Hand-over note: sail-training association, visit on Tuesday

They teach celestial navigation on deck and want a marine sextant that students can practise with, adjust themselves and afford to drop out of a locker now and then. They will take 300 a year. Our works cost should stay under 450 euros.

What it has to do:
- Measure angles up to 110 degrees, and at least 2 degrees below zero. Read to half a minute of arc, with a total error under 2 minutes.
- Cross the whole range in a few seconds, then bring the images together finely. No control may need more than 15 N from a finger. The setting must hold when the sextant is put down.
- Show the horizon upright and magnified at least 3 times. Each student refocuses it, and it must stay put.
- Make the sun safe to look at: no more light than ISO 12312-2 allows for direct viewing (0.0032 %), and none slipping past. They also shoot the hazy sun and the moon, and want glare off the water cut.
- Let students correct perpendicularity, side error and index error, each by 0.4 degree either way.

Handling:
- Held in one gloved hand, which needs 22 mm of room behind the instrument. Mass up to 2 kg.
- Between sights it lies face up on a table, with nothing delicate touching.
- It goes into their existing boxes, 300 x 300 x 150 mm inside, at whatever angle it was left.
- It must take a 100 N grip, and 50 N knocks on anything that stands out.
- Salt spray, then a wipe with fresh water. It is never immersed.

Our side: the work goes to the small instrument workshop. It has four fitters, and no more than 2,000 euros for tooling made specially for this job.

# The design

**What the numbers mean at the arc**

1. **Swing.** A mirror that turns by one degree moves the image by two, so readings from -2 to 110 need 56 degrees of arm swing. I give it 65, for readings from -5 to 125.

2. **Error.** Two minutes of reading is one minute of arm. At a rack radius of 158 mm that is 158 x 0.00029 = 0.046 mm. This figure governs the pivot and the way the rack is placed.

**How large an arc, and how to read it**

3. **Limb radius: 165 mm.** At full swing the micrometer reaches 144 mm to one side of the pivot and the limb's far corner 111 mm to the other, 255 mm in all. Each further millimetre of radius adds 1.2 mm, so the 300 mm box would allow a limb of about 200 mm. That only widens a degree from 1.4 to 1.7 mm, and puts more metal at the far end of the arm.

4. **A micrometer, not a vernier on the arc.** Half a minute on the arc is 1.4/120 = 0.012 mm, and 0.014 mm even on the largest arc. Nobody reads that on deck. A single-start worm runs in a rack spaced as 720 teeth to the circle, so one drum turn is half a degree of arm and one degree of reading. The drum has 60 divisions on a bevel, and a vernier beside it reads 0.2 minute.

5. **The rack is a separate 3 mm brass strip behind the limb.** It can be replaced without disturbing the scale. Two dowels, one in a hole and one in a slot, place it from the pivot.

**Holding fast and letting go**

6. **The worm locks itself.** Its lead angle is atan(1.3 / (π x 9.33)) = 2.5 degrees; friction of 0.1 holds up to 5.7 degrees. No arm clamp is needed.

7. **Release.** The worm sits in a carrier hinged under the arm's foot. Pushing a pad swings the carrier 6.9 degrees until it meets the keeper. The worm, 11 mm from the hinge, moves 1.33 mm; it was 0.67 mm deep, so it clears the teeth by 0.66 mm. The spring is 14.5 mm long when free and gives 2.0 N/mm x 4.8 mm = 9.6 N at the pad, or 9.6 x 9.5/11 = 8 N into the rack. The push squeezes it 1.15 mm further, to 2.0 x (4.8 + 1.15) = 11.9 N, about 13 N with friction. A spring 1.5 mm longer would put 11 N into the rack, but the pad would need about 16 N. A test must show that 8 N keeps the worm in the teeth.

**A pivot without side play**

8. **A sprung cone.** A parallel pivot with 0.05 mm of play could shift the reading by 2.2 minutes, the whole allowance. So a phosphor bronze cone, tapered 1:7, is lapped into a brass socket 21 mm long. A wave spring draws it home with 15 N and takes up wear. At the foot, two acetal pads slide on the scale's plain margin, and the keeper reaches 2.4 mm behind the limb so that the arm cannot lift.

**Folding the light within the frame**

9. **Mirrors.** Both glasses are 42 x 3 mm in 49 mm cells, with the light path 32 mm above the frame. The line of sight folds by 48 degrees at the horizon glass. A fold of 26 degrees would keep the index mirror broader at high readings, but with the same telescope line the horizon glass would stand 58.5/tan 26° = 120 mm to the side, off the frame. The price of 48 degrees: at a reading of 110 the index mirror looks only 42 x cos 79° = 8 mm wide.

10. **Three adjustments.** A set screw squares the index mirror. A thumb screw tilts the horizon glass. A long screw turns the index mirror's swivel on a 28.5 mm lever, which gives 2 degrees of reading a turn; a clamp screw then locks it against knocks.

11. **Shades.** Three index shades have densities 1, 4.5 and 5, for moon, haze and full sun. Haze can clear while a student is looking, and a density of 3 would then pass 0.1 %, about 30 times the limit. So the haze filter has a density of at least 4.5, which passes no more than 0.0032 %; whether a veiled sun still shows well through it has to be tested. Three horizon shades cut glare only. A skirt on each index shade closes the gap beneath its ring. Washers keyed to the fork stop one shade from dragging the next.

12. **Telescope.** A 100 mm objective and a -25 mm eye lens give 4 times, upright. A convex eye lens of the same power would need 125 mm between the lenses instead of 75, and would turn the horizon upside down. Both lenses are stock items, which serves the cost aim.

**Metal for salt air and a small tooling budget**

13. **Flat brass plate, not a casting.** A cast frame needs a pattern and then machining on both faces. Plate arrives flat and costs only a cutting program and a drilling jig, which suits 300 a year and the 2,000 euros. Aluminium would be lighter, but beside stainless screws and bronze it corrodes wherever salt gets under scratched paint, and 2 kg leaves room for brass. The frame is 3 mm thick, the arm 4 mm.

14. **Handle and legs.** A walnut handle, 22 mm thick, stands on two 29 mm posts. This leaves 26 mm for fingers. Legs of 49 mm keep the handle 1 mm off the table.

15. **Knocks.** 50 N on top of the horizon cell levers 183 N onto its rocker pin, which bends the stand's back to 183 x 15.4 / 30.7 = 92 MPa. 50 N on the telescope's front end pulls the upper of the bracket's two collar screws with 71 N. That bends the 2.5 mm webs beside the tube's hole to 71 x 23.5 / 7.6 = 220 MPa, the highest stress in the bracket. Half-hard brass yields at about 300 MPa.

**Making**
- Frame and arm: cut from plate, drilled and painted. The frame's pivot seat, dowel holes and slots are finished in one set-up.
- Scale: 1 mm stainless 316, engraved before it is cut free.
- Rack: cut from plate; teeth and dowel holes in one set-up about the pivot's centre, with a run-out groove.
- Socket, journal, worm, drum, legs, posts, cells and telescope tubes: turned, with a run-out behind each outside thread. The drum gets 20 µm of nickel.
- Keeper, carrier, mirror swivel and horizon stand: milled brass; bearings and hinges reamed in line.
- Shade frames and collar: cut from plate, seats and bores milled. Telescope bracket, index piece and drum index: cut and bent.
- Handle: turned along the grain and varnished.

**Bought**
- Mirrors, filters, lenses, screws, nuts, wave springs and the friction ring. Dowel pins serve as worm shaft, carrier hinge and rocker pin; the shaft, 4 x 75 mm, is long for its diameter and may have to be ordered to length.

**Assembly**
1. Bond the scale concentric with the pivot bore; dowel and screw the rack on from behind.
2. Fit legs, posts and socket.
3. Fit journal, screw post, index piece and pads to the arm. Grease the cone and insert it; add spring, washer, end screw and pivot cover.
4. Build worm and drum into the carrier, hinge it to the keeper, and screw the keeper under the foot.
5. Fit both mirrors, then the telescope bracket and telescope. Tighten the eye cap before the objective goes on.
6. Stack the shades in their forks, set their friction and screw the forks down. Fit the handle.
7. Square the mirrors, clamp the zero and zero the drum.

**Check against the brief**
- Range -2 to 110: met, -5 to 125. The sun's image grows dim near the top; I estimate that the index mirror fills a third of the silvered half's beam at 110.
- Reading to 0.5 minute: met, 0.2. The drum index may show some parallax.
- Error under 2 minutes: to be tested.
- Crossing the range in seconds: to be tested.
- Setting holds: met by the lead angle; that the spring keeps the worm in the teeth is to be tested.
- Finger force 15 N: met at the release pad by calculation. The spring alone rises to 11.9 N at the pad's middle, about 13 N with friction; the pad's outer edge needs about 7 N. The other controls are to be tested.
- Magnification 3, upright: met, 4.
- Focus: 8 mm of travel; range for different eyes and grip to be tested. The telescope's aim cannot be adjusted; a tilt of 1 degree costs 0.01745² x tan 55° = 0.00043 rad, or 1.5 minutes, at 110, so the bracket needs a squareness limit or shims.
- Sun safety: the density 5 filter passes 0.001 % of visible light and the haze filter no more than 0.0032 %; both meet the limit. The moon filter, the horizon shades and the clear glass do not, so the sun seen through them stays a hazard: solar glass on the horizon side and marked shades must be settled before release. Infrared, and stray light past the shade, are to be tested.
- Glare off the water: three horizon shades; to be tested.
- Mirror corrections of 0.4 degree: met, atan(0.4/30.5) = 0.75 on the index mirror, atan(0.5/14) = 2.0 on the horizon glass and atan(0.7/36.4) = 1.1 on the swivel.
- Glove room 22 mm: met, 26. The 85 mm between the posts is to be tested with a glove.
- Mass 2 kg: met, 1.75 by calculation.
- Lying face up: met; only the three legs touch.
- Box: met, 265 x 244 x 125 mm over the full swing, with a shade raised.
- Grip of 100 N: met in the posts, 19 MPa, and in their M3 screws, 50 x 37 / 5 = 370 N or 74 MPa, where stainless yields at 210 or more; the frame plate around them is to be tested. Knocks: the two cases above hold; other directions and the index mirror are to be tested.
- Drops out of a locker: not shown. The height must be asked of the buyer, then damage and repair cost found by trial.
- Salt spray: to be tested. Drum and draw tube are brass under thin finishes and depend on the fresh-water wipe.
- Works cost and tooling: not costed. Plate, stock lenses and dowel pins serve them, but parts, special tooling and the four fitters' hours for 300 a year must be added up against 450 and 2,000 euros.

design.py (build123d, millimetres) builds the pieces and their assembly, and ends with product, the parts list, where each made piece names the folder of its shop programs. Its other words: bodies: what moves as one, the first standing still; joins: how the copies of a body hold; joints: a tree, each at 0 in the pose drawn; after: joints that move first; holds_by: the pair that keeps a setting, or hand, or load; stops: copies that meet at the end of a range; couples: gears, screws, belts and cables; followers: pushed along until they touch; springs: their two ends; order: each copy with the way it comes from, and how far; show: about six seconds of the product at work; comes_out: pulls right out; bends: pressed aside as the other moves; yearly: how many are made in a year; spec: the ratings, loads, sizes and flows of such a product. Part 1 of 2:

FILE: design.py
"""Marine sextant with micrometer drum, lying face up on its legs. Heights count from the frame's face."""
import math

from build123d import *


CLEAR = {1.6: 1.8, 2.5: 2.9, 3: 3.4, 4: 4.5}  # clearance holes
PITCH = {1.6: 0.35, 2.5: 0.45, 3: 0.5, 4: 0.7}
SINK = 6.8  # countersink for ISO 10642 M3
WAVE_GAP = 0.75  # room of a small wave spring, which then pushes with 12 N
RUN = 0.03  # play of a running fit
TIGHT, PIN_TIGHT = 0.03, 0.01  # interference of a press fit, and of one on a dowel pin, which is itself m6
DOWEL_D, DOWEL_L, DOWEL_SUNK = 2.5, 6, 0.2  # dowels of rack and horizon stand
DOWEL_SLOT = (3, DOWEL_D + RUN)  # one dowel of each pair stands in a slot that points at the other
REST_D, REST_TIGHT, REST_FACE, REST_SEAT, REST_OUT = 4, 0.09, 2.5, 1.6, 0.4  # acetal pads under the arm's foot and the index mirror
BREAK = 0.3  # broken edges
FINE_RELIEF = 1.1  # run-out of threads of 0.5 pitch
BEAM = 32  # height of the light path


def polar(r, angle):
    """A place by its radius from the pivot and its angle from the middle of the limb."""
    return r * math.sin(math.radians(angle)), -r * math.cos(math.radians(angle))


def on(place, x, y):
    """A point of a part's own plan, in the plan of what carries it."""
    return tuple((place * Pos(x, y)).position)[:2]


# Frame
FACE = 52  # the frame's face above the table
FRAME_T, HEAD_R = 3, 27
LIMB_R, LIMB_IN, LIMB_HALF = 165, 142, 42.5
RAIL_ANGLE, RAIL_OUT, RAIL_END, HORN_R = 29, 13.5, 125, 20
SLOTS, SLOT_SIDES, SLOT_TIP_R, SLOT_TIP = [(33, 75), (91, 135)], (-10, 5), 6, 2.5
OPENINGS = [((0, -72), 45), ((-25.5, -117.5), 42), ((25.5, -117.5), 42)]
SCOPE_LUG, GLASS_LUG, SHADE_LUG = (1, 85, 28, 28), (-1, 76, 24.5, 21), (-1, 107, 29, 20)  # side, along the rail, out, width
BLENDS = [(1, 71, 12), (1, 99, 14), (-1, 65.5, 4), (-1, 86.5, 4), (-1, 97, 4), (-1, 117, 7), (-1, 56, 3), (-1, 31, 2)]  # side, along the rail, radius
LEGS = [polar(136.5, side * 34) for side in (-1, 1)]
POSTS = [(-33, -37), (-48, -130.5)]  # the handle's posts

# Arc: a tick for each degree of reading, which is half a degree of arc
SCALE_T, SCALE_IN, SCALE_LINES = 1, 144, (151, 158)
ZERO, READINGS, TICK_W, TICK_DEPTH = 30, range(-5, 126), 0.2, 0.3  # ticks
TICK_R, TICKS = 160, [(ZERO - k / 2, 7.5 if k % 10 == 0 else 6 if k % 5 == 0 else 4.5) for k in READINGS]

# Pivot
SPIGOT_D, SOCKET_THREAD, SOCKET_L, SOCKET_FLANGE, SOCKET_TOP = 15, (14, 1), 20, 24, 1
JOURNAL_D, JOURNAL_TAPER, JOURNAL_SEAT, JOURNAL_HEAD = 10, 1 / 7, 10.05, (13, 1.2)  # a cone, lapped into its socket
PIVOT_SPRING = (10, 12.6, 0.2, 0.8)  # it draws the cone home: bore, outside, sheet, working height
LEG_D, LEG_TIP, COVER_D = 10, 4, 19  # three legs

# Index arm
POSE, SWING = -2, 32.5
ARM_T, ARM_LOW = 4, SCALE_T + REST_OUT
FOOT_RESTS = [polar((TICK_R + LIMB_R) / 2, side * 6.5) for side in (-1, 1)]  # the foot slides on the scale's plain margin
ARM_TOP = ARM_LOW + ARM_T
ARM_HEAD_R, ARM_BLEND = 28, 12
NECK = [(13, 0), (9, -127)]
SHOULDER, FOOT_TOP, FOOT_CORNER, FOOT_WAIST, FOOT_TIP = (19.5, -139.5), (22, -140.5), (25, -182.5), (11.5, -192.5), (0, -199)
SHOULDER_R, OGEE_R = 14, 34
WINDOW, WINDOW_Y = (27, 16), -157.5
FOOT_SCREWS = [(-16.5, -171.5), (12.5, -171.5)]
INDEX_W, INDEX_T, INDEX_FLAT, INDEX_TONGUE, INDEX_DIP = 12, 0.8, 6.5, 6, 35
INDEX_AT, INDEX_SCREWS = (0, WINDOW_Y - WINDOW[1] / 2), [(-3.3, -3.8), (3.3, -3.8)]

# Worm and rack: 720 teeth to the circle, cut on the back of the arc
TEETH, LEAD, WORM_D, WORM_L, THREAD_DEPTH, THREAD_TIP = 720, 1.3, 10, 7, 0.8, 0.2
WORM_ANGLE, SLANT, MESH = 4.5, 22, 0.67  # at this depth the flanks bear, and crests and roots are 0.13 or more apart
LEAD_ANGLE = math.degrees(math.atan(LEAD / math.pi / (WORM_D - MESH)))
SKEW = SLANT - WORM_ANGLE + LEAD_ANGLE
RACK_R = TEETH * LEAD * math.cos(math.radians(LEAD_ANGLE)) / math.cos(math.radians(SKEW)) / math.tau
RACK_T, RACK_IN, RACK_OUT, RACK_HALF, STOP_R = 3, 147, 162, 42, 164.5
RELIEF_R, RELIEF_W, RELIEF_DEPTH, TOOTH_DEPTH = 154, 2, 1.1, 0.85
GAPS = [WORM_ANGLE - SWING - 2.5 + k * 360 / TEETH for k in range(140)]
RACK_SCREWS, RACK_EAR = [polar(146.5, a) for a in (-39, -13, 13, 39)], 9
RACK_DOWELS = [polar(150, side * 30) for side in (-1, 1)]  # they centre the teeth on the pivot
WORM_Z = -FRAME_T - RACK_T - WORM_D / 2 + MESH
WORM_AT = Pos(*polar(RACK_R, WORM_ANGLE)) * Rot(0, 0, SLANT)  # x along the worm, y toward the pivot

# Carrier, in the worm's axes; it rocks on a pin beside the worm
CARRIER_T, SHAFT_D, SHAFT_L, GUARD_HOLE, WORM_HUB = 6, 4, 75, 4.4, (8, -7)
BAR_HALF, GUARD_IN, GUARD_BAR, GUARD_SIDE, DRUM_FACE = 4, -59.5, 4, -15.5, -47.4
BEARING_T = 7.5  # the carrier is thicker along the worm's bearing
HINGE_Y, HINGE_D, HINGE_L, EAR, EAR_HALF = -11, 3, 35, 4, 4  # hinge
HUB = (-27, WORM_HUB[1])
EARS = [HUB[0] - WAVE_GAP - EAR, HUB[1]]  # where each ear starts
HINGE_END = EARS[0] + HINGE_L
NOTCH_X, NOTCH_Y, CORNER_R = EARS[0] - 1.4, HINGE_Y + EAR_HALF + 1, 2.2
PAD_R = 7.5
PAD_AT = (HUB[0] + PAD_R, -20.5)  # the release pad, with the spring over it
SPRING_D, SPRING_WIRE, SPRING_SEAT, SPRING_FREE, SPRING_COILS = 6, 0.7, (6.5, 3, 5), 14.5, 7  # seat: across, in the carrier, in the keeper
KEEPER_HALF, KEEPER_IN, KEEPER_STEP, KEEPER_BACK, KEEPER_OUT, KEEPER_GAP, LIP_PLAY = 20, 162.6, 165.5, -18, -25, 1.7, 0.3  # keeper
KEEPER_LOW = WORM_Z + CARRIER_T / 2 + KEEPER_GAP
SPRING_L = KEEPER_GAP + SPRING_SEAT[1] + SPRING_SEAT[2]
RELEASE = math.degrees(math.atan(KEEPER_GAP / (HINGE_Y - KEEPER_OUT)))
STOP_ANGLE = SWING + math.degrees(math.asin(KEEPER_HALF / KEEPER_IN))
DRUM_D, DRUM_L, RIM_D, RIM_L, DRUM_SCREW_Z = 26, 10.5, 29, 2.5, -5.8
DRUM_BEVEL, DRUM_TICK_W, DRUM_TICKS = 2.5, 0.25, [(6 * k, 3.5 if k % 5 == 0 else 2) for k in range(60)]  # the ticks are on a bevel
MARK_AT, MARK_T, MARK_W, MARK_END, MARK_TAB, MARK_RISE = (-44, -16), 0.8, 8, GUARD_SIDE - GUARD_BAR, 9, 42
VERNIER = [(12 - 4.8 * k, 2.5 if k else 4) for k in range(6)]  # five parts to four of the drum's, which reads to 0.2 minutes

# Mirrors: x is square to the glass
CELL_D, CELL_T, MIRROR_D, MIRROR_T, GLUE = 49, 6, 42, 3, 0.2
CELL_WINDOW_D, CELL_WINDOW_R = 40, 3.2
SCOPE_Y, GLASS_ANGLE, GLASS_OFF = -58.5, 24, 7
GLASS_HIT = Pos(SCOPE_Y / math.tan(math.radians(2 * GLASS_ANGLE)), SCOPE_Y)  # from here the line of sight is reflected to the pivot
GLASS_AT = GLASS_HIT * Rot(0, 0, GLASS_ANGLE) * Pos(-CELL_T / 2, GLASS_OFF)
MIRROR_AT = Rot(0, 0, GLASS_ANGLE - ZERO)  # on the arm; the mirrors are parallel at zero
MIRROR_X, MIRROR_Y, MIRROR_Z = CELL_T + REST_OUT, -6, 33  # the back of the index cell; the mirror's face stands over the pivot
SQUARE_AT, *MIRROR_RESTS = [polar(19, a) for a in (0, 120, 240)]  # the index mirror lies on a squaring screw and two pads
RETAINER_T, RETAINER_BORE, RETAINER_TAB = 0.5, 42.6, (5, 20.5)  # a spring ring presses it on them with three tabs
RETAINER_SCREWS, RETAINER_TAP = [polar((CELL_D + RETAINER_BORE) / 4, a) for a in (60, 180, 300)], (1.6, 3.5, 4.6)
CELL_SCREWS, UPRIGHT_T, UPRIGHT_W, UPRIGHT_TOP = [(-5.5, -15), (5.5, -15)], 3, 20, 22.5
SWIVEL, SWIVEL_R, SWIVEL_D, SWIVEL_SHOULDER, SWIVEL_HALF = (-16, 0), 5.5, 4, 3, 11  # the swivel's pivot, in front of the mirror
SWIVEL_T = SWIVEL_SHOULDER - WAVE_GAP
CLAMP, CLAMP_HOLE = (19, -10), 4.4  # a screw clamps the swivel to the arm once the zero is set
TRIM_X, TRIM_Z, TRIM_L, TRIM_HOLE, LUG_Y, LUG_W, LUG_T = 12.5, 18.5, 62, 4.1, -20.5, 7, 2.5
POST_Y, POST_W, POST_TOP, KNOB_Y, KNOB_GRIP = 19.5, 7, 21.5, 28, 5.5
TRIM_SPRING_D, TRIM_WIRE, TRIM_FREE, TRIM_COILS = 5, 0.6, 56, 26
TRIM_SPRING_L = POST_Y - POST_W / 2 - LUG_Y
STAND_W, STAND_BASE, STAND_T, STAND_TOP, STAND_R = 11.5, 5, 4, 31.5, 1.6  # the back of the horizon stand
ROCK_D, ROCK_L, ROCK_Z, ROCK_GAP = 3, 10, 22, 0.5  # the horizon cell rocks on a pin between two grooves
GLASS_SCREWS, GLASS_HOLE = [(-3, -4), (3, -4)], 3.7  # their springs hold the cell on the pin and against the tilt screw
GLASS_SPRING_D, GLASS_WIRE, GLASS_FREE, GLASS_SPRING_L, GLASS_COILS = 4.6, 0.6, 7.5, 5, 4
GLASS_HEAD, GLASS_SHANK, GLASS_THREAD = (5.5, 2), (3.2, GLASS_SPRING_L + STAND_T + ROCK_GAP), (2.5, 2.7)  # a shoulder stops each screw short of the glass
TILT_POST, TILT_Z, TILT_L, STAND_SCREWS = (4, 8, 14.5), 9.4, 6, [(0.5, -3), (0.5, 3)]
STAND_DOWELS, STAND_DOWEL_SEAT = [(-5, 0), (5.5, 0)], 4.5

# Shades: x is the hinge
HORIZON_FORK, INDEX_FORK = Pos(-77.5, -80) * Rot(0, 0, 14), Pos(-38.5, -20) * Rot(0, 0, 31)
HORIZON_IN, HORIZON_OUT, INDEX_IN = -55, 25, 33  # leans at which a heel meets the fork; pushed in, a shade covers the whole beam
INDEX_OUT = -119.5  # folded out, an index shade lies on the frame's edge, below the light from the sun
HORIZON_LEAN, INDEX_LEAN = (11, -36, HORIZON_IN), (-20, 12, 24)
SHADE_PLATE, SHADE_T, SHADE_D, SHADE_NECK, SHADE_BLEND, HEEL_L = 4, 3.5, 42, 8, 5, 10
INDEX_SHADE_D, TAB_TOP, TAB_R, SKIRT_R = 38, 30, 2, 9  # the face of an index shade, with a corner for the finger and a skirt that lets no sun pass under it
HORIZON_REACH, INDEX_REACH = 34, 27
FILTER_D, FILTER_T, APERTURE, FILTER_SEAT = 34, 2, 32, 2.5
PIN_D, PIN_Z, PIN_HEAD_D, PIN_OUT, SCREW_SLOT = 4, 13, 5.5, (1.5, 2.7), (0.8, 1)  # out: how far head and thread stand out of the fork
SHADE_SPRING = (4.3, 9, 0.5, 1.25)  # DIN 137 B washer: bore, outside, sheet, working height
KEYED_T, STACK_PLAY, TAKE_UP = 0.5, 0.85, 0.8  # keyed washers, the room in which the spring washer goes in unloaded, and the pin's travel that squeezes it
KEYED_TAIL, KEYED_SADDLE, KEYED_PLAY = 3, 1.5, 0.1
FORK_L, FORK_W, FORK_BASE, FORK_SCREWS = 21, 8, 5, [(-3.5, 0), (3.5, 0)]
STACK = SHADE_SPRING[3] + 3 * (SHADE_T + KEYED_T)
FORK_GAP = STACK + STACK_PLAY
STACK_X = FORK_GAP / 2 - STACK
SHADE_X = [STACK_X + KEYED_T + SHADE_SPRING[3] + k * (SHADE_T + KEYED_T) for k in range(3)]
KEYED_X = [STACK_X, *[x + SHADE_T for x in SHADE_X[:2]]]

# Telescope, 4 x 23: stations along its axis, from the objective to the eye
FRONT, SEAM, LENS_SEAT, COLLAR_X, BEAD_X, BODY_END, SCOPE_END = 22.5, 34, 40, 69, 102.5, 108.5, 115
HOOD_D, CONE_D, TUBE_D, NOSE_D, CAP_D, CAP_NECK, CAP_L = 34, 27.5, 21.5, 19.5, 21.5, 18.5, 4.5
HOOD_THREAD, COLLAR_THREAD, CAP_THREAD = (30, 0.75), (24, 0.75), (15, 0.5)
OBJECTIVE_D, OBJECTIVE_RADII, OBJECTIVE_T, OBJECTIVE_CLEAR, OBJECTIVE_EDGE = 25, (54.3, -47.2, -175.59), (4.4, 2.2), 23, 5
LENS_GAP = 0.3  # left at the shoulders, so that cell and cap screw down on their lenses
EYE_D, EYE_EDGE, EYE_MID, EYE_HOLE = 12, 3.177, 1.7, 8
BARREL_D, DRAW_D, DRAW_BORE, DRAW_STOP, PISTON_L, FOCUS = 18, 16, 11, 96, 5, 6  # draw tube and its friction ring
RING, RING_GROOVE, RING_LAND = (16, 1), (16.4, 1.5), 2
KEY_SLOT = (2, 1)  # across the draw tube's inner end: width and depth
DRAW_START, CAP_FLOOR = DRAW_STOP - FOCUS - PISTON_L, SCOPE_END - 1
DRAW_END = CAP_FLOOR - LENS_GAP
COLLAR_T, COLLAR_D, EAR_AT, EAR_R = 4, 29, 17.5, 5.5
BRACKET_T, BRACKET_BEND, BRACKET_W, BRACKET_HOLE, BRACKET_TOE, BRACKET_SCREWS = 3, 3, 20, 24.5, -16, [(-8, -5), (-8, 5)]
BRACKET_AT = Pos(COLLAR_X + COLLAR_T, SCOPE_Y)

# Handle
HANDLE_D, HANDLE_END_D, HANDLE_OVER, POST_D, POST_L, HANDLE_SEAT, SEAT_D, HANDLE_BORE = 22, 19, 12, 10, 29, 8, 10.5, (7.5, -2)
POST_SPAN = math.dist(*POSTS)

TOP = (Align.CENTER, Align.CENTER, Align.MAX)
LOW = (Align.CENTER, Align.CENTER, Align.MIN)


def rail(side, along, out):
    """A place on the left (-1) or right (1) rail of the frame."""
    x, y = on(Rot(0, 0, RAIL_ANGLE), out, -along)
    return side * x, y


def sector(r0, r1, a0, a1):
    with BuildSketch(mode=Mode.PRIVATE) as plan:
        with BuildLine():
            ThreePointArc(*[polar(r0, a) for a in (a0, (a0 + a1) / 2, a1)])
            ThreePointArc(*[polar(r1, a) for a in (a0, (a0 + a1) / 2, a1)])
            for a in (a0, a1):
                Line(polar(r0, a), polar(r1, a))
        make_face()
    return plan.sketch


def corner(plan, at):
    return plan.vertices().sort_by_distance((*at, 0))[0]


def turned(*outline):
    """A turned piece from the (diameter, z) corners of its half section."""
    with BuildPart(mode=Mode.PRIVATE) as piece:
        with BuildSketch(Plane.XZ):
            Polygon(*[(d / 2, z) for d, z in outline], align=None)
        revolve(axis=Axis.Z)
    return piece.part


def bore(at, along, d, depth, point=True):
    """Drills into the piece that is being built; a blind hole ends in the drill's point."""
    tip = depth + point * d / 2 / math.tan(math.radians(59))
    add(Plane(at, z_dir=along) * turned((0, 0), (d, 0), (d, depth), (0, tip)), mode=Mode.SUBTRACT)


def tap(at, along, d, thread, depth, point=True):
    bore(at, along, d - PITCH[d], depth, point)
    bore(at, along, d, thread, point=False)


FRAME_SUNK = LEGS + POSTS
FRAME_DOWELS = [RACK_DOWELS[0], on(GLASS_AT, *STAND_DOWELS[1])]
FRAME_SLOTS = [Pos(*RACK_DOWELS[1]), GLASS_AT * Pos(*STAND_DOWELS[0])]
FORK_HOLES = [on(fork, *p) for fork in (HORIZON_FORK, INDEX_FORK) for p in FORK_SCREWS] + [on(GLASS_AT, *p) for p in STAND_SCREWS]
BRACKET_HOLES = [on(BRACKET_AT, *p) for p in BRACKET_SCREWS]


def frame_plan():
    with BuildSketch(mode=Mode.PRIVATE) as plan:
        with BuildLine():
            Polyline((0, 0), rail(1, 0, RAIL_OUT), rail(1, RAIL_END, RAIL_OUT))
            RadiusArc(rail(1, RAIL_END, RAIL_OUT), polar(LIMB_IN, LIMB_HALF), -HORN_R)
            Line(polar(LIMB_IN, LIMB_HALF), polar(LIMB_R, LIMB_HALF))
            mirror(about=Plane.YZ)
            ThreePointArc(*[polar(LIMB_R, a) for a in (-LIMB_HALF, 0, LIMB_HALF)])
        make_face()
        Circle(HEAD_R)
        for side, along, out, width in (SCOPE_LUG, GLASS_LUG, SHADE_LUG):
            with Locations(rail(side, along, out / 2)):
                SlotCenterToCenter(out, width, rotation=side * RAIL_ANGLE)
        with Locations(INDEX_FORK * Pos(0, FORK_W / 2 + 0.5)):
            RectangleRounded(FORK_L + 1, 32, 1, align=(Align.CENTER, Align.MAX))
        for side, along, radius in BLENDS:
            fillet(corner(plan, rail(side, along, RAIL_OUT)), radius)
        for side in (-1, 1):
            for start, end in SLOTS:
                with Locations(Pos(*rail(side, (start + end) / 2, sum(SLOT_SIDES) / 2)) * Rot(0, 0, side * RAIL_ANGLE)):
                    RectangleRounded(SLOT_SIDES[1] - SLOT_SIDES[0], end - start, 0.8, mode=Mode.SUBTRACT)
                    SlotOverall(end - start + 2 * SLOT_TIP, 2 * SLOT_TIP_R, rotation=90, mode=Mode.SUBTRACT)
        for at, d in OPENINGS:
            with Locations(at):
                Circle(d / 2, mode=Mode.SUBTRACT)
    return plan.sketch


def dowel_slots_plan():
    with BuildSketch(mode=Mode.PRIVATE) as plan:
        with Locations(*FRAME_SLOTS):
            SlotOverall(*DOWEL_SLOT)
    return plan.sketch


def make_frame():
    with BuildPart() as frame:
        extrude(frame_plan(), FRAME_T, dir=(0, 0, -1))
        Hole(SPIGOT_D / 2)
        with Locations(*FRAME_SUNK):
            CounterSinkHole(CLEAR[3] / 2, SINK / 2, counter_sink_angle=90)
        for holes, d in ((FORK_HOLES, CLEAR[3]), (BRACKET_HOLES, CLEAR[4]), (RACK_SCREWS, 3), (FRAME_DOWELS, DOWEL_D)):
            with Locations(*holes):
                Hole(d / 2)
        extrude(dowel_slots_plan(), FRAME_T, dir=(0, 0, -1), mode=Mode.SUBTRACT)
    return frame.part


def make_scale():
    with BuildPart() as scale:
        extrude(sector(SCALE_IN, LIMB_R, -LIMB_HALF, LIMB_HALF), SCALE_T, dir=(0, 0, 1))
        with BuildSketch(Plane.XY.offset(SCALE_T)):
            for r in SCALE_LINES:
                add(sector(r - TICK_W / 2, r + TICK_W / 2, -LIMB_HALF, LIMB_HALF))
            add([Pos(*polar(TICK_R - length / 2, a)) * Rot(0, 0, a) * Face.make_rect(TICK_W, length) for a, length in TICKS])
        extrude(amount=TICK_DEPTH, dir=(0, 0, -1), mode=Mode.SUBTRACT)
    return scale.part


def rack_plan():
    with BuildSketch(mode=Mode.PRIVATE) as plan:
        add(sector(RACK_IN, RACK_OUT, -RACK_HALF, RACK_HALF))
        for side in (-1, 1):  # lugs that stop the keeper
            add(sector(RACK_IN, STOP_R, *sorted((side * STOP_ANGLE, side * RACK_HALF))))
        with Locations(*RACK_SCREWS):
            Circle(RACK_EAR / 2)
    return plan.sketch


GAP_ENDS = [(r - RACK_R) / math.cos(math.radians(SKEW)) for r in (RELIEF_R, RACK_OUT + 0.7)]


def gap_place(angle):
    return Pos(*polar(RACK_R, angle)) * Rot(0, 0, angle + SKEW)

def make_rack():
    """Its teeth point down, with their tips at z = 0."""
    half = TOOTH_DEPTH * math.tan(math.radians(30))
    with BuildPart() as gap:
        with BuildSketch(Plane.XZ.offset(GAP_ENDS[0])):
            Polygon((-half, 0), (half, 0), (0, TOOTH_DEPTH), align=None)
        extrude(amount=GAP_ENDS[1] - GAP_ENDS[0])
    with BuildPart() as rack:
        extrude(rack_plan(), RACK_T, dir=(0, 0, 1))
        extrude(sector(RELIEF_R - RELIEF_W / 2, RELIEF_R + RELIEF_W / 2, -LIMB_HALF, LIMB_HALF), RELIEF_DEPTH, dir=(0, 0, 1), mode=Mode.SUBTRACT)
        with Locations(*map(gap_place, GAPS)):
            add(gap.part, mode=Mode.SUBTRACT)
        for holes, d in ((RACK_SCREWS, CLEAR[3]), (RACK_DOWELS, DOWEL_D - PIN_TIGHT)):
            with Locations(*holes):
                Hole(d / 2)
    return rack.part


LEG_L = FACE - FRAME_T

LEG = [(LEG_D, 0), (LEG_D, -12), (LEG_TIP + 1, 1 - LEG_L), (LEG_TIP - 1, -LEG_L)]
END_TAP = (3, 8, 10)  # legs and posts: thread, its length, the hole's depth


def make_leg():
    with BuildPart() as leg:
        add(turned((0, 0), *LEG, (0, -LEG_L)))
        tap((0, 0, 0), (0, 0, -1), *END_TAP)
    return leg.part


COVER = [(COVER_D - 1, 0), (COVER_D, -0.5), (COVER_D, -28), (LEG_D, -34), *LEG[2:]]
COVER_BORE, COVER_THREAD_L = (SOCKET_THREAD[0] - SOCKET_THREAD[1], 23), 18


def make_pivot_cover():
    """It clamps the socket to the frame, and is the third leg."""
    with BuildPart() as cover:
        add(turned((0, 0), *COVER, (0, -LEG_L)))
        bore((0, 0, 0), (0, 0, -1), *COVER_BORE)
        bore((0, 0, 0), (0, 0, -1), SOCKET_THREAD[0], COVER_THREAD_L, point=False)
    return cover.part


SOCKET_NECK, SOCKET_THREAD_Z = 12.4, (-4.7, 0.8 - SOCKET_L)
SOCKET = [(SOCKET_NECK, -SOCKET_L), (SOCKET_THREAD[0], SOCKET_THREAD_Z[1]), (SOCKET_THREAD[0], SOCKET_THREAD_Z[0]), (SOCKET_NECK, SOCKET_THREAD_Z[0]), (SOCKET_NECK, BREAK - FRAME_T),
          (SPIGOT_D - BREAK, BREAK - FRAME_T), (SPIGOT_D + TIGHT, 2 * BREAK - FRAME_T), (SPIGOT_D + TIGHT, 0), (SOCKET_FLANGE, 0), (SOCKET_FLANGE, SOCKET_TOP)]


def cone(z):
    """A point on the pivot's cone."""
    return JOURNAL_D + (z - ARM_LOW) * JOURNAL_TAPER, z


def make_socket():
    return turned(cone(-SOCKET_L), *SOCKET, cone(SOCKET_TOP))


JOURNAL_END, JOURNAL_TOP, JOURNAL_TAP = -SOCKET_L - PIVOT_SPRING[3], ARM_TOP + JOURNAL_HEAD[1], (4, 9, 11)
JOURNAL = [(cone(JOURNAL_END)[0] - 2 * BREAK, JOURNAL_END), cone(JOURNAL_END + BREAK), cone(ARM_LOW), (JOURNAL_SEAT, ARM_LOW + BREAK),
           (JOURNAL_SEAT, ARM_TOP), (JOURNAL_HEAD[0], ARM_TOP), (JOURNAL_HEAD[0], JOURNAL_TOP)]


def make_journal():
    with BuildPart() as journal:
        add(turned((0, JOURNAL_END), *JOURNAL, (0, JOURNAL_TOP)))
        tap((0, 0, JOURNAL_END), (0, 0, 1), *JOURNAL_TAP)
    return journal.part


def arm_plan():
    with BuildSketch(mode=Mode.PRIVATE) as plan:
        with BuildLine():
            Polyline((0, 0), *NECK)
            RadiusArc(NECK[1], SHOULDER, -SHOULDER_R)
            Polyline(SHOULDER, FOOT_TOP, FOOT_CORNER)
            RadiusArc(FOOT_CORNER, FOOT_WAIST, -OGEE_R)
            TangentArc(FOOT_TIP, FOOT_WAIST, tangent=(1, 0))
            mirror(about=Plane.YZ)
        make_face()
        Circle(ARM_HEAD_R)
        fillet([corner(plan, (side * NECK[0][0], -ARM_HEAD_R)) for side in (-1, 1)], ARM_BLEND)
        fillet([corner(plan, (side * x, y)) for side in (-1, 1) for x, y in (FOOT_TOP, FOOT_CORNER)], 1.5)
        with Locations((0, WINDOW_Y)):
            RectangleRounded(*WINDOW, 0.5, mode=Mode.SUBTRACT)
    return plan.sketch


INDEX_HOLES = [on(Pos(*INDEX_AT), *p) for p in INDEX_SCREWS]
SWIVEL_HOLES, POST_HOLE = [on(MIRROR_AT, *p) for p in (SWIVEL, CLAMP)], on(MIRROR_AT, TRIM_X, POST_Y)


def make_index_arm():
    with BuildPart() as arm:
        extrude(arm_plan(), ARM_T, dir=(0, 0, 1))
        with Locations((0, 0, ARM_T)):
            CounterSinkHole(JOURNAL_D / 2, JOURNAL_D / 2 + BREAK, counter_sink_angle=90)
        with Locations(Plane(POST_HOLE, z_dir=(0, 0, -1))):
            CounterSinkHole(CLEAR[3] / 2, SINK / 2, counter_sink_angle=90)
        for holes, d in ((FOOT_SCREWS, CLEAR[4]), (INDEX_HOLES, 1.6), (SWIVEL_HOLES, 3)):
            with Locations(*holes):
                Hole(d / 2)
        for at in FOOT_RESTS:
            bore((*at, 0), (0, 0, 1), REST_D, REST_SEAT, point=False)
    return arm.part


REST = [(REST_FACE, REST_OUT), (REST_D + REST_TIGHT, 0), (REST_D + REST_TIGHT, BREAK - REST_SEAT), (REST_D + REST_TIGHT - 2 * BREAK, -REST_SEAT)]


def make_rest_pad():
    return turned((0, REST_OUT), *REST, (0, -REST_SEAT))


def make_index_piece():
    """A tongue that dips through the window, with the line that the arc is read by."""
    root = Plane(origin=(0, 0, -INDEX_T)).rotated((-INDEX_DIP, 0, 0))
    with BuildPart() as piece:
        with BuildSketch(Plane.YZ):
            with BuildLine():
                flat = Line((-INDEX_FLAT, INDEX_T / 2), (0, INDEX_T / 2))
                bend = JernArc(flat @ 1, (1, 0), 1.5 * INDEX_T, -INDEX_DIP)
                PolarLine(bend @ 1, INDEX_TONGUE, -INDEX_DIP)
            trace(line_width=INDEX_T)
        extrude(amount=INDEX_W / 2, both=True)
        with Locations(*INDEX_SCREWS):
            Hole(CLEAR[1.6] / 2)
        with BuildSketch(root.offset(2 * INDEX_T)):
            with Locations((0, INDEX_TONGUE)):
                Rectangle(TICK_W, INDEX_TONGUE - 1, align=(Align.CENTER, Align.MAX))
        extrude(amount=-TICK_DEPTH, mode=Mode.SUBTRACT)
    return piece.part


KEEPER_TAP = (4, 5.1, 6.2)
EAR_LOW = WORM_Z - CARRIER_T / 2


def keeper_plan():
    back = [on(WORM_AT, *p) for p in ((EARS[1] + EAR, KEEPER_BACK), (PAD_AT[0] + 5, KEEPER_OUT), (PAD_AT[0] - 5, KEEPER_OUT), (EARS[0], KEEPER_BACK))]
    with BuildSketch(mode=Mode.PRIVATE) as plan:
        Polygon((-KEEPER_HALF, -RACK_IN), (KEEPER_HALF, -RACK_IN), (KEEPER_HALF, -KEEPER_STEP - 2), *back, (-KEEPER_HALF, FOOT_SCREWS[0][1] - 5), align=None)
        Circle(KEEPER_IN, mode=Mode.SUBTRACT)
    return plan.sketch


def ears_plan():
    with BuildSketch(mode=Mode.PRIVATE) as plan:
        with Locations(*[WORM_AT * Pos(x + EAR / 2, HINGE_Y) for x in EARS]):
            Rectangle(EAR, 2 * EAR_HALF)
    return plan.sketch


def make_keeper():
    """Under the arm's foot: its lip runs behind the limb, and its ears hold the carrier."""
    with BuildPart() as keeper:
        extrude(Pos(0, 0, KEEPER_LOW) * keeper_plan(), ARM_LOW - KEEPER_LOW, dir=(0, 0, 1))
        extrude(Pos(0, 0, KEEPER_LOW) * ears_plan(), KEEPER_LOW - EAR_LOW, dir=(0, 0, -1))
        with Locations((0, 0, -FRAME_T - LIP_PLAY)):
            Cylinder(KEEPER_STEP, ARM_LOW + FRAME_T + LIP_PLAY, align=LOW, mode=Mode.SUBTRACT)
        for at in FOOT_SCREWS:
            tap((*at, ARM_LOW), (0, 0, -1), *KEEPER_TAP, point=False)
        bore((*on(WORM_AT, *PAD_AT), KEEPER_LOW), (0, 0, 1), SPRING_SEAT[0], SPRING_SEAT[2], point=False)
        bore((*on(WORM_AT, HINGE_END, HINGE_Y), WORM_Z), -WORM_AT.x_axis.direction, HINGE_D - PIN_TIGHT, HINGE_L + 2)
    return keeper.part


def carrier_plan():
    outer, side = GUARD_IN - GUARD_BAR, GUARD_SIDE - GUARD_BAR
    inside = [(GUARD_IN, GUARD_SIDE), (DRUM_FACE, GUARD_SIDE), (NOTCH_X, NOTCH_Y), (HUB[0], NOTCH_Y)]
    outside = [(outer, BAR_HALF), (outer, side), (NOTCH_X, side), (GUARD_IN, BAR_HALF)]
    pad = (HUB[0], PAD_AT[1] - PAD_R / math.tan(math.radians(22.5)))
    with BuildSketch(mode=Mode.PRIVATE) as plan:
        Polygon((HUB[1], BAR_HALF), (DRUM_FACE, BAR_HALF), inside[1], inside[0], outside[3], *outside[:3], *inside[2:], pad, (HUB[1], pad[1] + HUB[1] - HUB[0]), align=None)
        fillet([corner(plan, p) for p in inside], CORNER_R)
        fillet([corner(plan, p) for p in outside], 1.5)
        fillet(corner(plan, pad), PAD_R)
    return plan.sketch


def make_carrier():
    with BuildPart() as carrier:
        extrude(carrier_plan(), CARRIER_T / 2, both=True)
        with Locations(((HUB[1] + DRUM_FACE) / 2, 0)):
            Box(HUB[1] - DRUM_FACE, 2 * BAR_HALF, BEARING_T)
        bore((HUB[1], 0, 0), (-1, 0, 0), SHAFT_D + RUN, HUB[1] - DRUM_FACE)
        bore((GUARD_IN - GUARD_BAR, 0, 0), (1, 0, 0), GUARD_HOLE, GUARD_BAR)
        bore((HUB[1], HINGE_Y, 0), (-1, 0, 0), HINGE_D + RUN, HUB[1] - HUB[0])
        bore((*PAD_AT, CARRIER_T / 2), (0, 0, -1), *SPRING_SEAT[:2], point=False)
        with Locations(MARK_AT):
            Hole(2.5 / 2)
    return carrier.part


WORM_END = WORM_L / 2 + 0.5
WORM = [(WORM_HUB[0], WORM_END), (WORM_D, WORM_END - 1), (WORM_D, 1 - WORM_END), (WORM_HUB[0], -WORM_END), WORM_HUB]


def make_worm():
    """Single start, right-handed, with 60 degree flanks."""
    root, flank, start = WORM_D / 2 - THREAD_DEPTH, math.tan(math.radians(30)), -3.5 * LEAD
    rise = THREAD_DEPTH + 0.05
    with BuildPart() as turn:
        with BuildSketch(Plane.XZ):
            Polygon(*[(root + up, start + way * (THREAD_TIP / 2 + up * flank)) for up, way in ((0, -1), (rise, -1), (rise, 1), (0, 1))], align=None)
        sweep(path=Edge.make_helix(LEAD, LEAD, root, center=(0, 0, start)), is_frenet=True)
    with BuildPart() as worm:
        add(turned((SHAFT_D - PIN_TIGHT, WORM_END), *WORM, (SHAFT_D - PIN_TIGHT, WORM_HUB[1])))
        for k in range(7):
            add(Pos(0, 0, k * LEAD) * turn.part, mode=Mode.SUBTRACT)
    return worm.part


DRUM = [(DRUM_D - 2 * DRUM_BEVEL, 0), (DRUM_D, -DRUM_BEVEL), (DRUM_D, RIM_L - DRUM_L), (RIM_D - 0.6, RIM_L - DRUM_L), (RIM_D, RIM_L - DRUM_L - BREAK),
        (RIM_D, BREAK - DRUM_L), (RIM_D - 0.6, -DRUM_L)]
DRUM_TICK_R = DRUM_D / 2 - DRUM_BEVEL


def make_drum():
    """Sixty minutes to a turn; the rim is knurled."""
    vee = DRUM_TICK_W / math.sqrt(2)
    with BuildPart() as drum:
        add(turned((SHAFT_D + RUN, 0), *DRUM, (SHAFT_D + RUN, -DRUM_L)))
        for angle, length in DRUM_TICKS:
            with Locations(Rot(0, 0, angle) * Pos(0, -DRUM_TICK_R) * Rot(135, 0, 0) * Pos(0, 0, -vee)):
                Box(vee, vee, length + vee, rotation=(0, 0, 45), align=LOW, mode=Mode.SUBTRACT)
        bore((-DRUM_D / 2, 0, DRUM_SCREW_Z), (1, 0, 0), 3, DRUM_D / 2, point=False)
    return drum.part


MARK_SIN, MARK_COS, MARK_AXIS = math.sin(math.radians(MARK_RISE)), math.cos(math.radians(MARK_RISE)), CARRIER_T / 2 + 2 * MARK_T
MARK_Y = (MARK_AXIS * MARK_COS - DRUM_TICK_R - MARK_T) / MARK_SIN  # where the bend starts, so that the tab is level with the drum's ticks
MARK_LINES = [(DRUM_TICK_R * math.tan(math.radians(a)) - MARK_Y * MARK_COS - MARK_AXIS * MARK_SIN, length) for a, length in VERNIER]  # along the tab


def make_drum_index():
    """A foot on the carrier, and a tab beside the drum with the vernier's lines."""
    face = Plane(origin=(0, 0, 2 * MARK_T)).rotated((MARK_RISE, 0, 0)).offset(-MARK_T)
    with BuildPart() as mark:
        with BuildSketch(Plane.YZ):
            with BuildLine():
                foot = Line((MARK_END - MARK_Y, MARK_T / 2), (0, MARK_T / 2))
                bend = JernArc(foot @ 1, (1, 0), 1.5 * MARK_T, MARK_RISE)
                PolarLine(bend @ 1, MARK_TAB, MARK_RISE)
            trace(line_width=MARK_T)
        extrude(amount=MARK_W / 2, both=True)
        with Locations((0, MARK_AT[1] - MARK_Y)):
            Hole(CLEAR[2.5] / 2)
        with BuildSketch(face):
            for along, length in MARK_LINES:
                with Locations((-MARK_W / 2, along)):
                    Rectangle(length, TICK_W, align=(Align.MIN, Align.CENTER))
        extrude(amount=-TICK_DEPTH, mode=Mode.SUBTRACT)
    return mark.part


CELL = [(CELL_D - 1, CELL_T), (CELL_D, CELL_T - 0.5), (CELL_D, 0.5), (CELL_D - 1, 0)]
CELL_FLOOR = CELL_T - MIRROR_T


def make_cell(screws, d):
    with BuildPart() as cell:
        add(turned((0, CELL_FLOOR), (MIRROR_D + GLUE, CELL_FLOOR), (MIRROR_D + GLUE, CELL_T), *CELL, (0, 0)))
        with Locations(*screws):
            Hole(d / 2)
    return cell.part


def make_index_cell():
    with BuildPart() as cell:
        add(make_cell(CELL_SCREWS, 3))
        bore((*SQUARE_AT, 0), (0, 0, 1), CLEAR[3], CELL_FLOOR, point=False)
        for at in MIRROR_RESTS:
            bore((*at, CELL_FLOOR), (0, 0, -1), REST_D, REST_SEAT, point=False)
        for at in RETAINER_SCREWS:
            tap((*at, CELL_T), (0, 0, -1), *RETAINER_TAP)
    return cell.part


def retainer_plan():
    with BuildSketch(mode=Mode.PRIVATE) as plan:
        Circle(CELL_D / 2)
        Circle(RETAINER_BORE / 2, mode=Mode.SUBTRACT)
        with PolarLocations(RETAINER_TAB[1], 3, start_angle=-90):
            Circle(RETAINER_TAB[0] / 2)
        with Locations(*RETAINER_SCREWS):
            Circle(CLEAR[1.6] / 2, mode=Mode.SUBTRACT)
    return plan.sketch


def make_mirror_spring():
    """Flat as cut; the mirror stands proud of its cell, and bends the ring between the screws."""
    with BuildPart() as ring:
        extrude(retainer_plan(), RETAINER_T, dir=(0, 0, 1))
    return ring.part


def window_plan():
    with BuildSketch(mode=Mode.PRIVATE) as plan:
        Circle(CELL_WINDOW_D / 2)
        split(bisect_by=Plane.XZ, keep=Keep.BOTTOM)
        fillet(plan.vertices(), CELL_WINDOW_R)
    return plan.sketch


ROCK_AT = (-CELL_T / 2 - ROCK_GAP / 2, 0, ROCK_Z)


def make_horizon_cell():
    """Open behind the clear half of the glass, and grooved for the pin that it rocks on"""
    with BuildPart() as cell:
        add(make_cell(GLASS_SCREWS, GLASS_THREAD[0]))
        extrude(window_plan(), CELL_T, dir=(0, 0, 1), mode=Mode.SUBTRACT)
        with BuildSketch(Plane((0, ROCK_Z - BEAM, -ROCK_GAP / 2))):
            SlotCenterToCenter(ROCK_L, ROCK_D)
            split(bisect_by=Plane.XZ)
        revolve(axis=Axis((0, ROCK_Z - BEAM, -ROCK_GAP / 2), (1, 0, 0)), mode=Mode.SUBTRACT)
    return cell.part


GLASS_TIP, GLASS_NECK = -GLASS_SHANK[1] - GLASS_THREAD[1], (1.9, -GLASS_SHANK[1] - FINE_RELIEF)
GLASS_SCREW = [(GLASS_NECK[0], GLASS_TIP), (GLASS_THREAD[0], GLASS_TIP + BREAK), (GLASS_THREAD[0], GLASS_NECK[1]), GLASS_NECK, (GLASS_NECK[0], -GLASS_SHANK[1]),
               (GLASS_SHANK[0], -GLASS_SHANK[1]), (GLASS_SHANK[0], 0), (GLASS_HEAD[0], 0), (GLASS_HEAD[0], GLASS_HEAD[1] - BREAK), (GLASS_HEAD[0] - 2 * BREAK, GLASS_HEAD[1])]


def slotted(outline):
    """A turned screw from its outline, tip first, with a slot in its head."""
    tip, head = outline[0][1], outline[-1][1]
    with BuildPart(mode=Mode.PRIVATE) as screw:
        add(turned((0, tip), *outline, (0, head)))
        with Locations((0, 0, head)):
            Box(2 * outline[-1][0], SCREW_SLOT[0], 2 * SCREW_SLOT[1], mode=Mode.SUBTRACT)
    return screw.part


def make_glass_screw():
    return slotted(GLASS_SCREW)


RECESS = (JOURNAL_HEAD[0] + 1.5, SWIVEL_T + BREAK)  # room for the journal's collar


def swivel_plan():
    front, rear, lug = SWIVEL[0] - SWIVEL_R, CLAMP[0] + SWIVEL_R, LUG_Y - LUG_T
    rounded = [(rear, CLAMP[1] - SWIVEL_R), (rear, CLAMP[1] + SWIVEL_R), (MIRROR_X, SWIVEL_HALF), (-4, SWIVEL_HALF), (front, 4), (front, -4)]
    with BuildSketch(mode=Mode.PRIVATE) as plan:
        Polygon((TRIM_X - LUG_W / 2, lug), (TRIM_X + LUG_W / 2, lug), *rounded, align=None)
        fillet([corner(plan, p) for p in rounded], SWIVEL_R)
    return plan.sketch


def uprights_plan():
    with BuildSketch(mode=Mode.PRIVATE) as plan:
        with Locations((MIRROR_X + UPRIGHT_T / 2, MIRROR_Y)):
            Rectangle(UPRIGHT_T, UPRIGHT_W)
        with Locations((TRIM_X, LUG_Y - LUG_T / 2)):
            Rectangle(LUG_W, LUG_T)
    return plan.sketch


def behind_cell(x, y):
    """A place on the index cell, carried to the back of the swivel's upright."""
    return MIRROR_X + UPRIGHT_T, MIRROR_Y - x, MIRROR_Z + y

def make_mirror_swivel():
    """It carries the index mirror; the long screw turns it to take out the index error, and the clamp screw then locks it."""
    with BuildPart() as swivel:
        extrude(Pos(0, 0, ARM_TOP) * swivel_plan(), SWIVEL_T, dir=(0, 0, 1))
        extrude(Pos(0, 0, ARM_TOP) * uprights_plan(), UPRIGHT_TOP - ARM_TOP, dir=(0, 0, 1))
        bore((0, 0, ARM_TOP), (0, 0, 1), *RECESS, point=False)
        bore((*SWIVEL, ARM_TOP), (0, 0, 1), SWIVEL_D + RUN, SWIVEL_T)
        bore((*CLAMP, ARM_TOP), (0, 0, 1), CLAMP_HOLE, SWIVEL_T)
        bore((TRIM_X, LUG_Y, TRIM_Z), (0, -1, 0), TRIM_HOLE, LUG_T)
        bore(behind_cell(*SQUARE_AT), (-1, 0, 0), 3, UPRIGHT_T)
        with Locations(*[Plane(behind_cell(*p), z_dir=(1, 0, 0)) for p in CELL_SCREWS]):
            CounterSinkHole(CLEAR[3] / 2, SINK / 2, UPRIGHT_T, counter_sink_angle=90)
    return swivel.part


POST_TAP = (3, 5, 6.5)


def make_screw_post():
    with BuildPart() as post:
        Box(POST_W, POST_W, POST_TOP - ARM_TOP, align=LOW)
        tap((0, 0, 0), (0, 0, 1), *POST_TAP)
        bore((0, POST_W / 2, TRIM_Z - ARM_TOP), (0, -1, 0), 3, POST_W)
    return post.part


STAND_FRONT = -CELL_T / 2 - ROCK_GAP
STAND_REAR = STAND_FRONT - STAND_T


def stand_plan():
    """The side of the horizon stand: x and height."""
    near, far, top = TILT_POST
    inside = [(near, STAND_BASE), (STAND_FRONT, STAND_BASE)]
    with BuildSketch(mode=Mode.PRIVATE) as plan:
        Polygon((STAND_REAR, 0), (far, 0), (far, top), (near, top), *inside, (STAND_FRONT, STAND_TOP), (STAND_REAR, STAND_TOP), align=None)
        fillet([corner(plan, p) for p in inside], STAND_R)
        fillet([corner(plan, (x, top)) for x in (near, far)], 1.5)
    return plan.sketch

def make_horizon_stand():
    with BuildPart() as stand:
        extrude(Plane.XZ * stand_plan(), STAND_W / 2, both=True)
        bore((ROCK_AT[0], -STAND_W / 2, ROCK_Z), (0, 1, 0), ROCK_D + RUN, STAND_W)
        for at in STAND_SCREWS:
            bore((*at, 0), (0, 0, 1), 3, STAND_BASE)
        for at in STAND_DOWELS:
            bore((*at, 0), (0, 0, 1), DOWEL_D - PIN_TIGHT, STAND_DOWEL_SEAT)
        for y, z in GLASS_SCREWS:
            bore((STAND_REAR, y, BEAM + z), (1, 0, 0), GLASS_HOLE, STAND_T)
        bore((TILT_POST[1], 0, TILT_Z), (-1, 0, 0), 3, TILT_POST[1] - TILT_POST[0])
    return stand.part


def make_shade_fork():
    with BuildPart() as fork:
        with BuildSketch(Plane.YZ):
            Rectangle(FORK_W, PIN_Z, align=(Align.CENTER, Align.MIN))
            with Locations((0, PIN_Z)):
                Circle(FORK_W / 2)
                Circle(3 / 2, mode=Mode.SUBTRACT)
        extrude(amount=FORK_L / 2, both=True)
        bore((0, 0, PIN_Z), (-1, 0, 0), PIN_HEAD_D, FORK_L / 2)
        with Locations((0, 0, FORK_BASE)):
            Box(FORK_GAP, FORK_W, PIN_Z + FORK_W, align=LOW, mode=Mode.SUBTRACT)
        with Locations(*FORK_SCREWS):
            Hole(3 / 2)
    return fork.part


PIN_START, PIN_SHOULDER, PIN_END = -FORK_L / 2 - PIN_OUT[0], FORK_GAP / 2 - TAKE_UP, FORK_L / 2 + PIN_OUT[1]
PIN = [(2.3, PIN_END), (3, PIN_END - 0.35), (3, PIN_SHOULDER + FINE_RELIEF), (2.3, PIN_SHOULDER + FINE_RELIEF), (2.3, PIN_SHOULDER), (PIN_D - RUN - 2 * BREAK, PIN_SHOULDER),
       (PIN_D - RUN, PIN_SHOULDER - BREAK), (PIN_D - RUN, STACK_X), (PIN_HEAD_D - RUN, STACK_X), (PIN_HEAD_D - RUN, PIN_START + BREAK), (PIN_HEAD_D - RUN - 2 * BREAK, PIN_START)]


def make_hinge_pin():
    """Screwed into the far cheek, it squeezes the stack with its head and so sets the friction; the cap nut locks it."""
    return slotted(PIN)


PIN_OVER = PIN_Z - FORK_BASE
HEEL_ANGLE = math.degrees(math.atan(FORK_W / 2 / PIN_OVER))  # from the pin to an edge of the fork's base


def keyed_plan():
    """Its tail sits astride the fork's base, so that each shade swings alone."""
    with BuildSketch(mode=Mode.PRIVATE) as plan:
        Circle(FORK_W / 2)
        Rectangle(KEYED_TAIL, PIN_OVER, align=(Align.CENTER, Align.MAX))
        with Locations((0, 2 * KEYED_PLAY - PIN_OVER)):
            RectangleRounded(FORK_W + 2 * (KEYED_PLAY + KEYED_SADDLE), 2 * KEYED_SADDLE, 0.5)
            Rectangle(FORK_W + 2 * KEYED_PLAY, KEYED_SADDLE, align=(Align.CENTER, Align.MAX), mode=Mode.SUBTRACT)
        Circle(PIN_D / 2 + KEYED_PLAY, mode=Mode.SUBTRACT)
    return plan.sketch


def make_keyed_washer():
    with BuildPart() as washer:
        extrude(keyed_plan(), KEYED_T, dir=(0, 0, 1))
    return washer.part


def shade_plan(reach, tab):
    r = (INDEX_SHADE_D if tab else SHADE_D) / 2
    with BuildSketch(mode=Mode.PRIVATE) as plan:
        with Locations((0, reach / 2)):
            SlotCenterToCenter(reach, SHADE_NECK, rotation=90)
        with Locations((0, reach)):
            Circle(r)
            if tab:
                Polygon((0, 0), (r, 0), (r, TAB_TOP), polar(r, 90 + 2 * math.degrees(math.atan(TAB_TOP / r))), align=None)
                Rectangle(r, r, align=Align.MAX)
            Circle(APERTURE / 2, mode=Mode.SUBTRACT)
        fillet([corner(plan, (side * SHADE_NECK / 2, reach - r)) for side in (-1, 1)], SHADE_BLEND)
        if tab:
            fillet(corner(plan, (r, reach + TAB_TOP)), TAB_R)
            fillet(corner(plan, (-r, reach - r)), SKIRT_R)
        for lean in (INDEX_IN,) if tab else (HORIZON_IN, HORIZON_OUT):  # a heel for each stop
            side = math.copysign(1, -lean)
            flank = side * HEEL_ANGLE - lean
            Polygon((0, 0), polar(HEEL_L, flank), polar(HEEL_L, flank + side * 10), polar(SHADE_NECK / 2, flank + side * 75), align=None)
    return plan.sketch


def make_shade(reach, tab):
    with BuildPart() as shade:
        extrude(shade_plan(reach, tab), SHADE_T, dir=(0, 0, 1))
        Hole(PIN_D / 2)
        bore((0, reach, SHADE_T), (0, 0, -1), FILTER_D + GLUE, FILTER_SEAT, point=False)
    return shade.part


def make_horizon_shade():
    return make_shade(HORIZON_REACH, tab=False)


def make_index_shade():
    return make_shade(INDEX_REACH, tab=True)


def ring_plan():
    """The telescope's ring with an ear above and below."""
    with BuildSketch(mode=Mode.PRIVATE) as plan:
        Circle(COLLAR_D / 2)
        SlotCenterToCenter(2 * EAR_AT, 2 * EAR_R, rotation=90)
        fillet([corner(plan, (i * EAR_R, j * COLLAR_D / 2)) for i in (-1, 1) for j in (-1, 1)], 5)
    return plan.sketch


EAR_HOLES = [(0, -EAR_AT), (0, EAR_AT)]


def make_collar():
    with BuildPart() as collar:
        extrude(ring_plan(), COLLAR_T, dir=(0, 0, 1))
        Hole(COLLAR_THREAD[0] / 2)
        with Locations(*EAR_HOLES):
            Hole(3 / 2)
    return collar.part


BRACKET_RISE = BEAM - BRACKET_T - BRACKET_BEND


def upright_plan():
    with BuildSketch(mode=Mode.PRIVATE) as plan:
        add(ring_plan())
        Rectangle(BRACKET_W, BRACKET_RISE, align=(Align.CENTER, Align.MAX))
        fillet([corner(plan, (side * BRACKET_W / 2, -BRACKET_W / 2)) for side in (-1, 1)], 8)
        Circle(BRACKET_HOLE / 2, mode=Mode.SUBTRACT)
    return plan.sketch


def toe_plan():
    with BuildSketch(mode=Mode.PRIVATE) as plan:
        with Locations((BRACKET_TOE, 0)):
            Rectangle(-BRACKET_TOE - BRACKET_BEND, BRACKET_W, align=(Align.MIN, Align.CENTER))
        fillet(plan.vertices().group_by(Axis.X)[0], 8)
    return plan.sketch


def make_telescope_bracket():
    with BuildPart() as bracket:
        extrude(toe_plan(), BRACKET_T, dir=(0, 0, 1))
        revolve(bracket.faces().sort_by(Axis.X)[-1], Axis((-BRACKET_BEND, 0, BRACKET_T + BRACKET_BEND), (0, -1, 0)), 90)
        extrude(Pos(0, 0, BEAM) * (Plane.YZ * upright_plan()), BRACKET_T, dir=(1, 0, 0))
        for at in BRACKET_SCREWS:
            bore((*at, 0), (0, 0, 1), CLEAR[4], BRACKET_T)
        for y, z in EAR_HOLES:
            bore((0, y, BEAM + z), (1, 0, 0), CLEAR[3], BRACKET_T)
    return bracket.part


RELIEF = 1.5  # run-out of the telescope's threads
BODY = [(NOSE_D - 1, BODY_END), (NOSE_D, BODY_END - 0.5), (NOSE_D, BEAD_X + 3), (TUBE_D - 1, BEAD_X + 3), (TUBE_D, BEAD_X + 2.5), (TUBE_D, BEAD_X + 0.8),
        (TUBE_D - 1.2, BEAD_X + 0.8), (TUBE_D - 1.2, BEAD_X), (TUBE_D, BEAD_X), (TUBE_D, COLLAR_X + 6), (COLLAR_THREAD[0], COLLAR_X + 5), (COLLAR_THREAD[0], COLLAR_X + RELIEF),
        (COLLAR_THREAD[0] - 1.2, COLLAR_X + RELIEF), (COLLAR_THREAD[0] - 1.2, COLLAR_X), (CONE_D, COLLAR_X), (HOOD_D, SEAM + 3), (HOOD_D, SEAM + BREAK), (HOOD_D - 2 * BREAK, SEAM)]
BODY_BORE = [(HOOD_THREAD[0], SEAM), (HOOD_THREAD[0], LENS_SEAT - RELIEF), (HOOD_THREAD[0] + 0.2, LENS_SEAT - RELIEF), (HOOD_THREAD[0] + 0.2, LENS_SEAT),
             (OBJECTIVE_CLEAR, LENS_SEAT), (BARREL_D, COLLAR_X), (BARREL_D, DRAW_STOP), (DRAW_D, DRAW_STOP), (DRAW_D, BODY_END)]


def make_telescope_body():
    return turned(*BODY, *BODY_BORE)


HOOD_END, HOOD_SEAM = LENS_SEAT - LENS_GAP, SEAM - LENS_GAP
HOOD = [(HOOD_THREAD[0] - 1.2, HOOD_END), (HOOD_THREAD[0], HOOD_END - 0.6), (HOOD_THREAD[0], HOOD_SEAM + RELIEF), (HOOD_THREAD[0] - 1.2, HOOD_SEAM + RELIEF),
        (HOOD_THREAD[0] - 1.2, HOOD_SEAM), (HOOD_D - 2 * BREAK, HOOD_SEAM), (HOOD_D, HOOD_SEAM - BREAK), (HOOD_D, FRONT + 0.5), (HOOD_D - 1, FRONT)]
HOOD_BORE = [(HOOD_D - 3, FRONT), (OBJECTIVE_CLEAR, LENS_SEAT - OBJECTIVE_EDGE - 1.5), (OBJECTIVE_CLEAR, LENS_SEAT - OBJECTIVE_EDGE),
             (OBJECTIVE_D + 0.1, LENS_SEAT - OBJECTIVE_EDGE), (OBJECTIVE_D + 0.1, HOOD_END)]


def make_objective_cell():
    return turned(*HOOD, *HOOD_BORE)


CAP_START, EYE_SEAT, RING_X = SCOPE_END - CAP_L, CAP_FLOOR - 3.2, DRAW_START + RING_LAND + RING_GROOVE[1] / 2
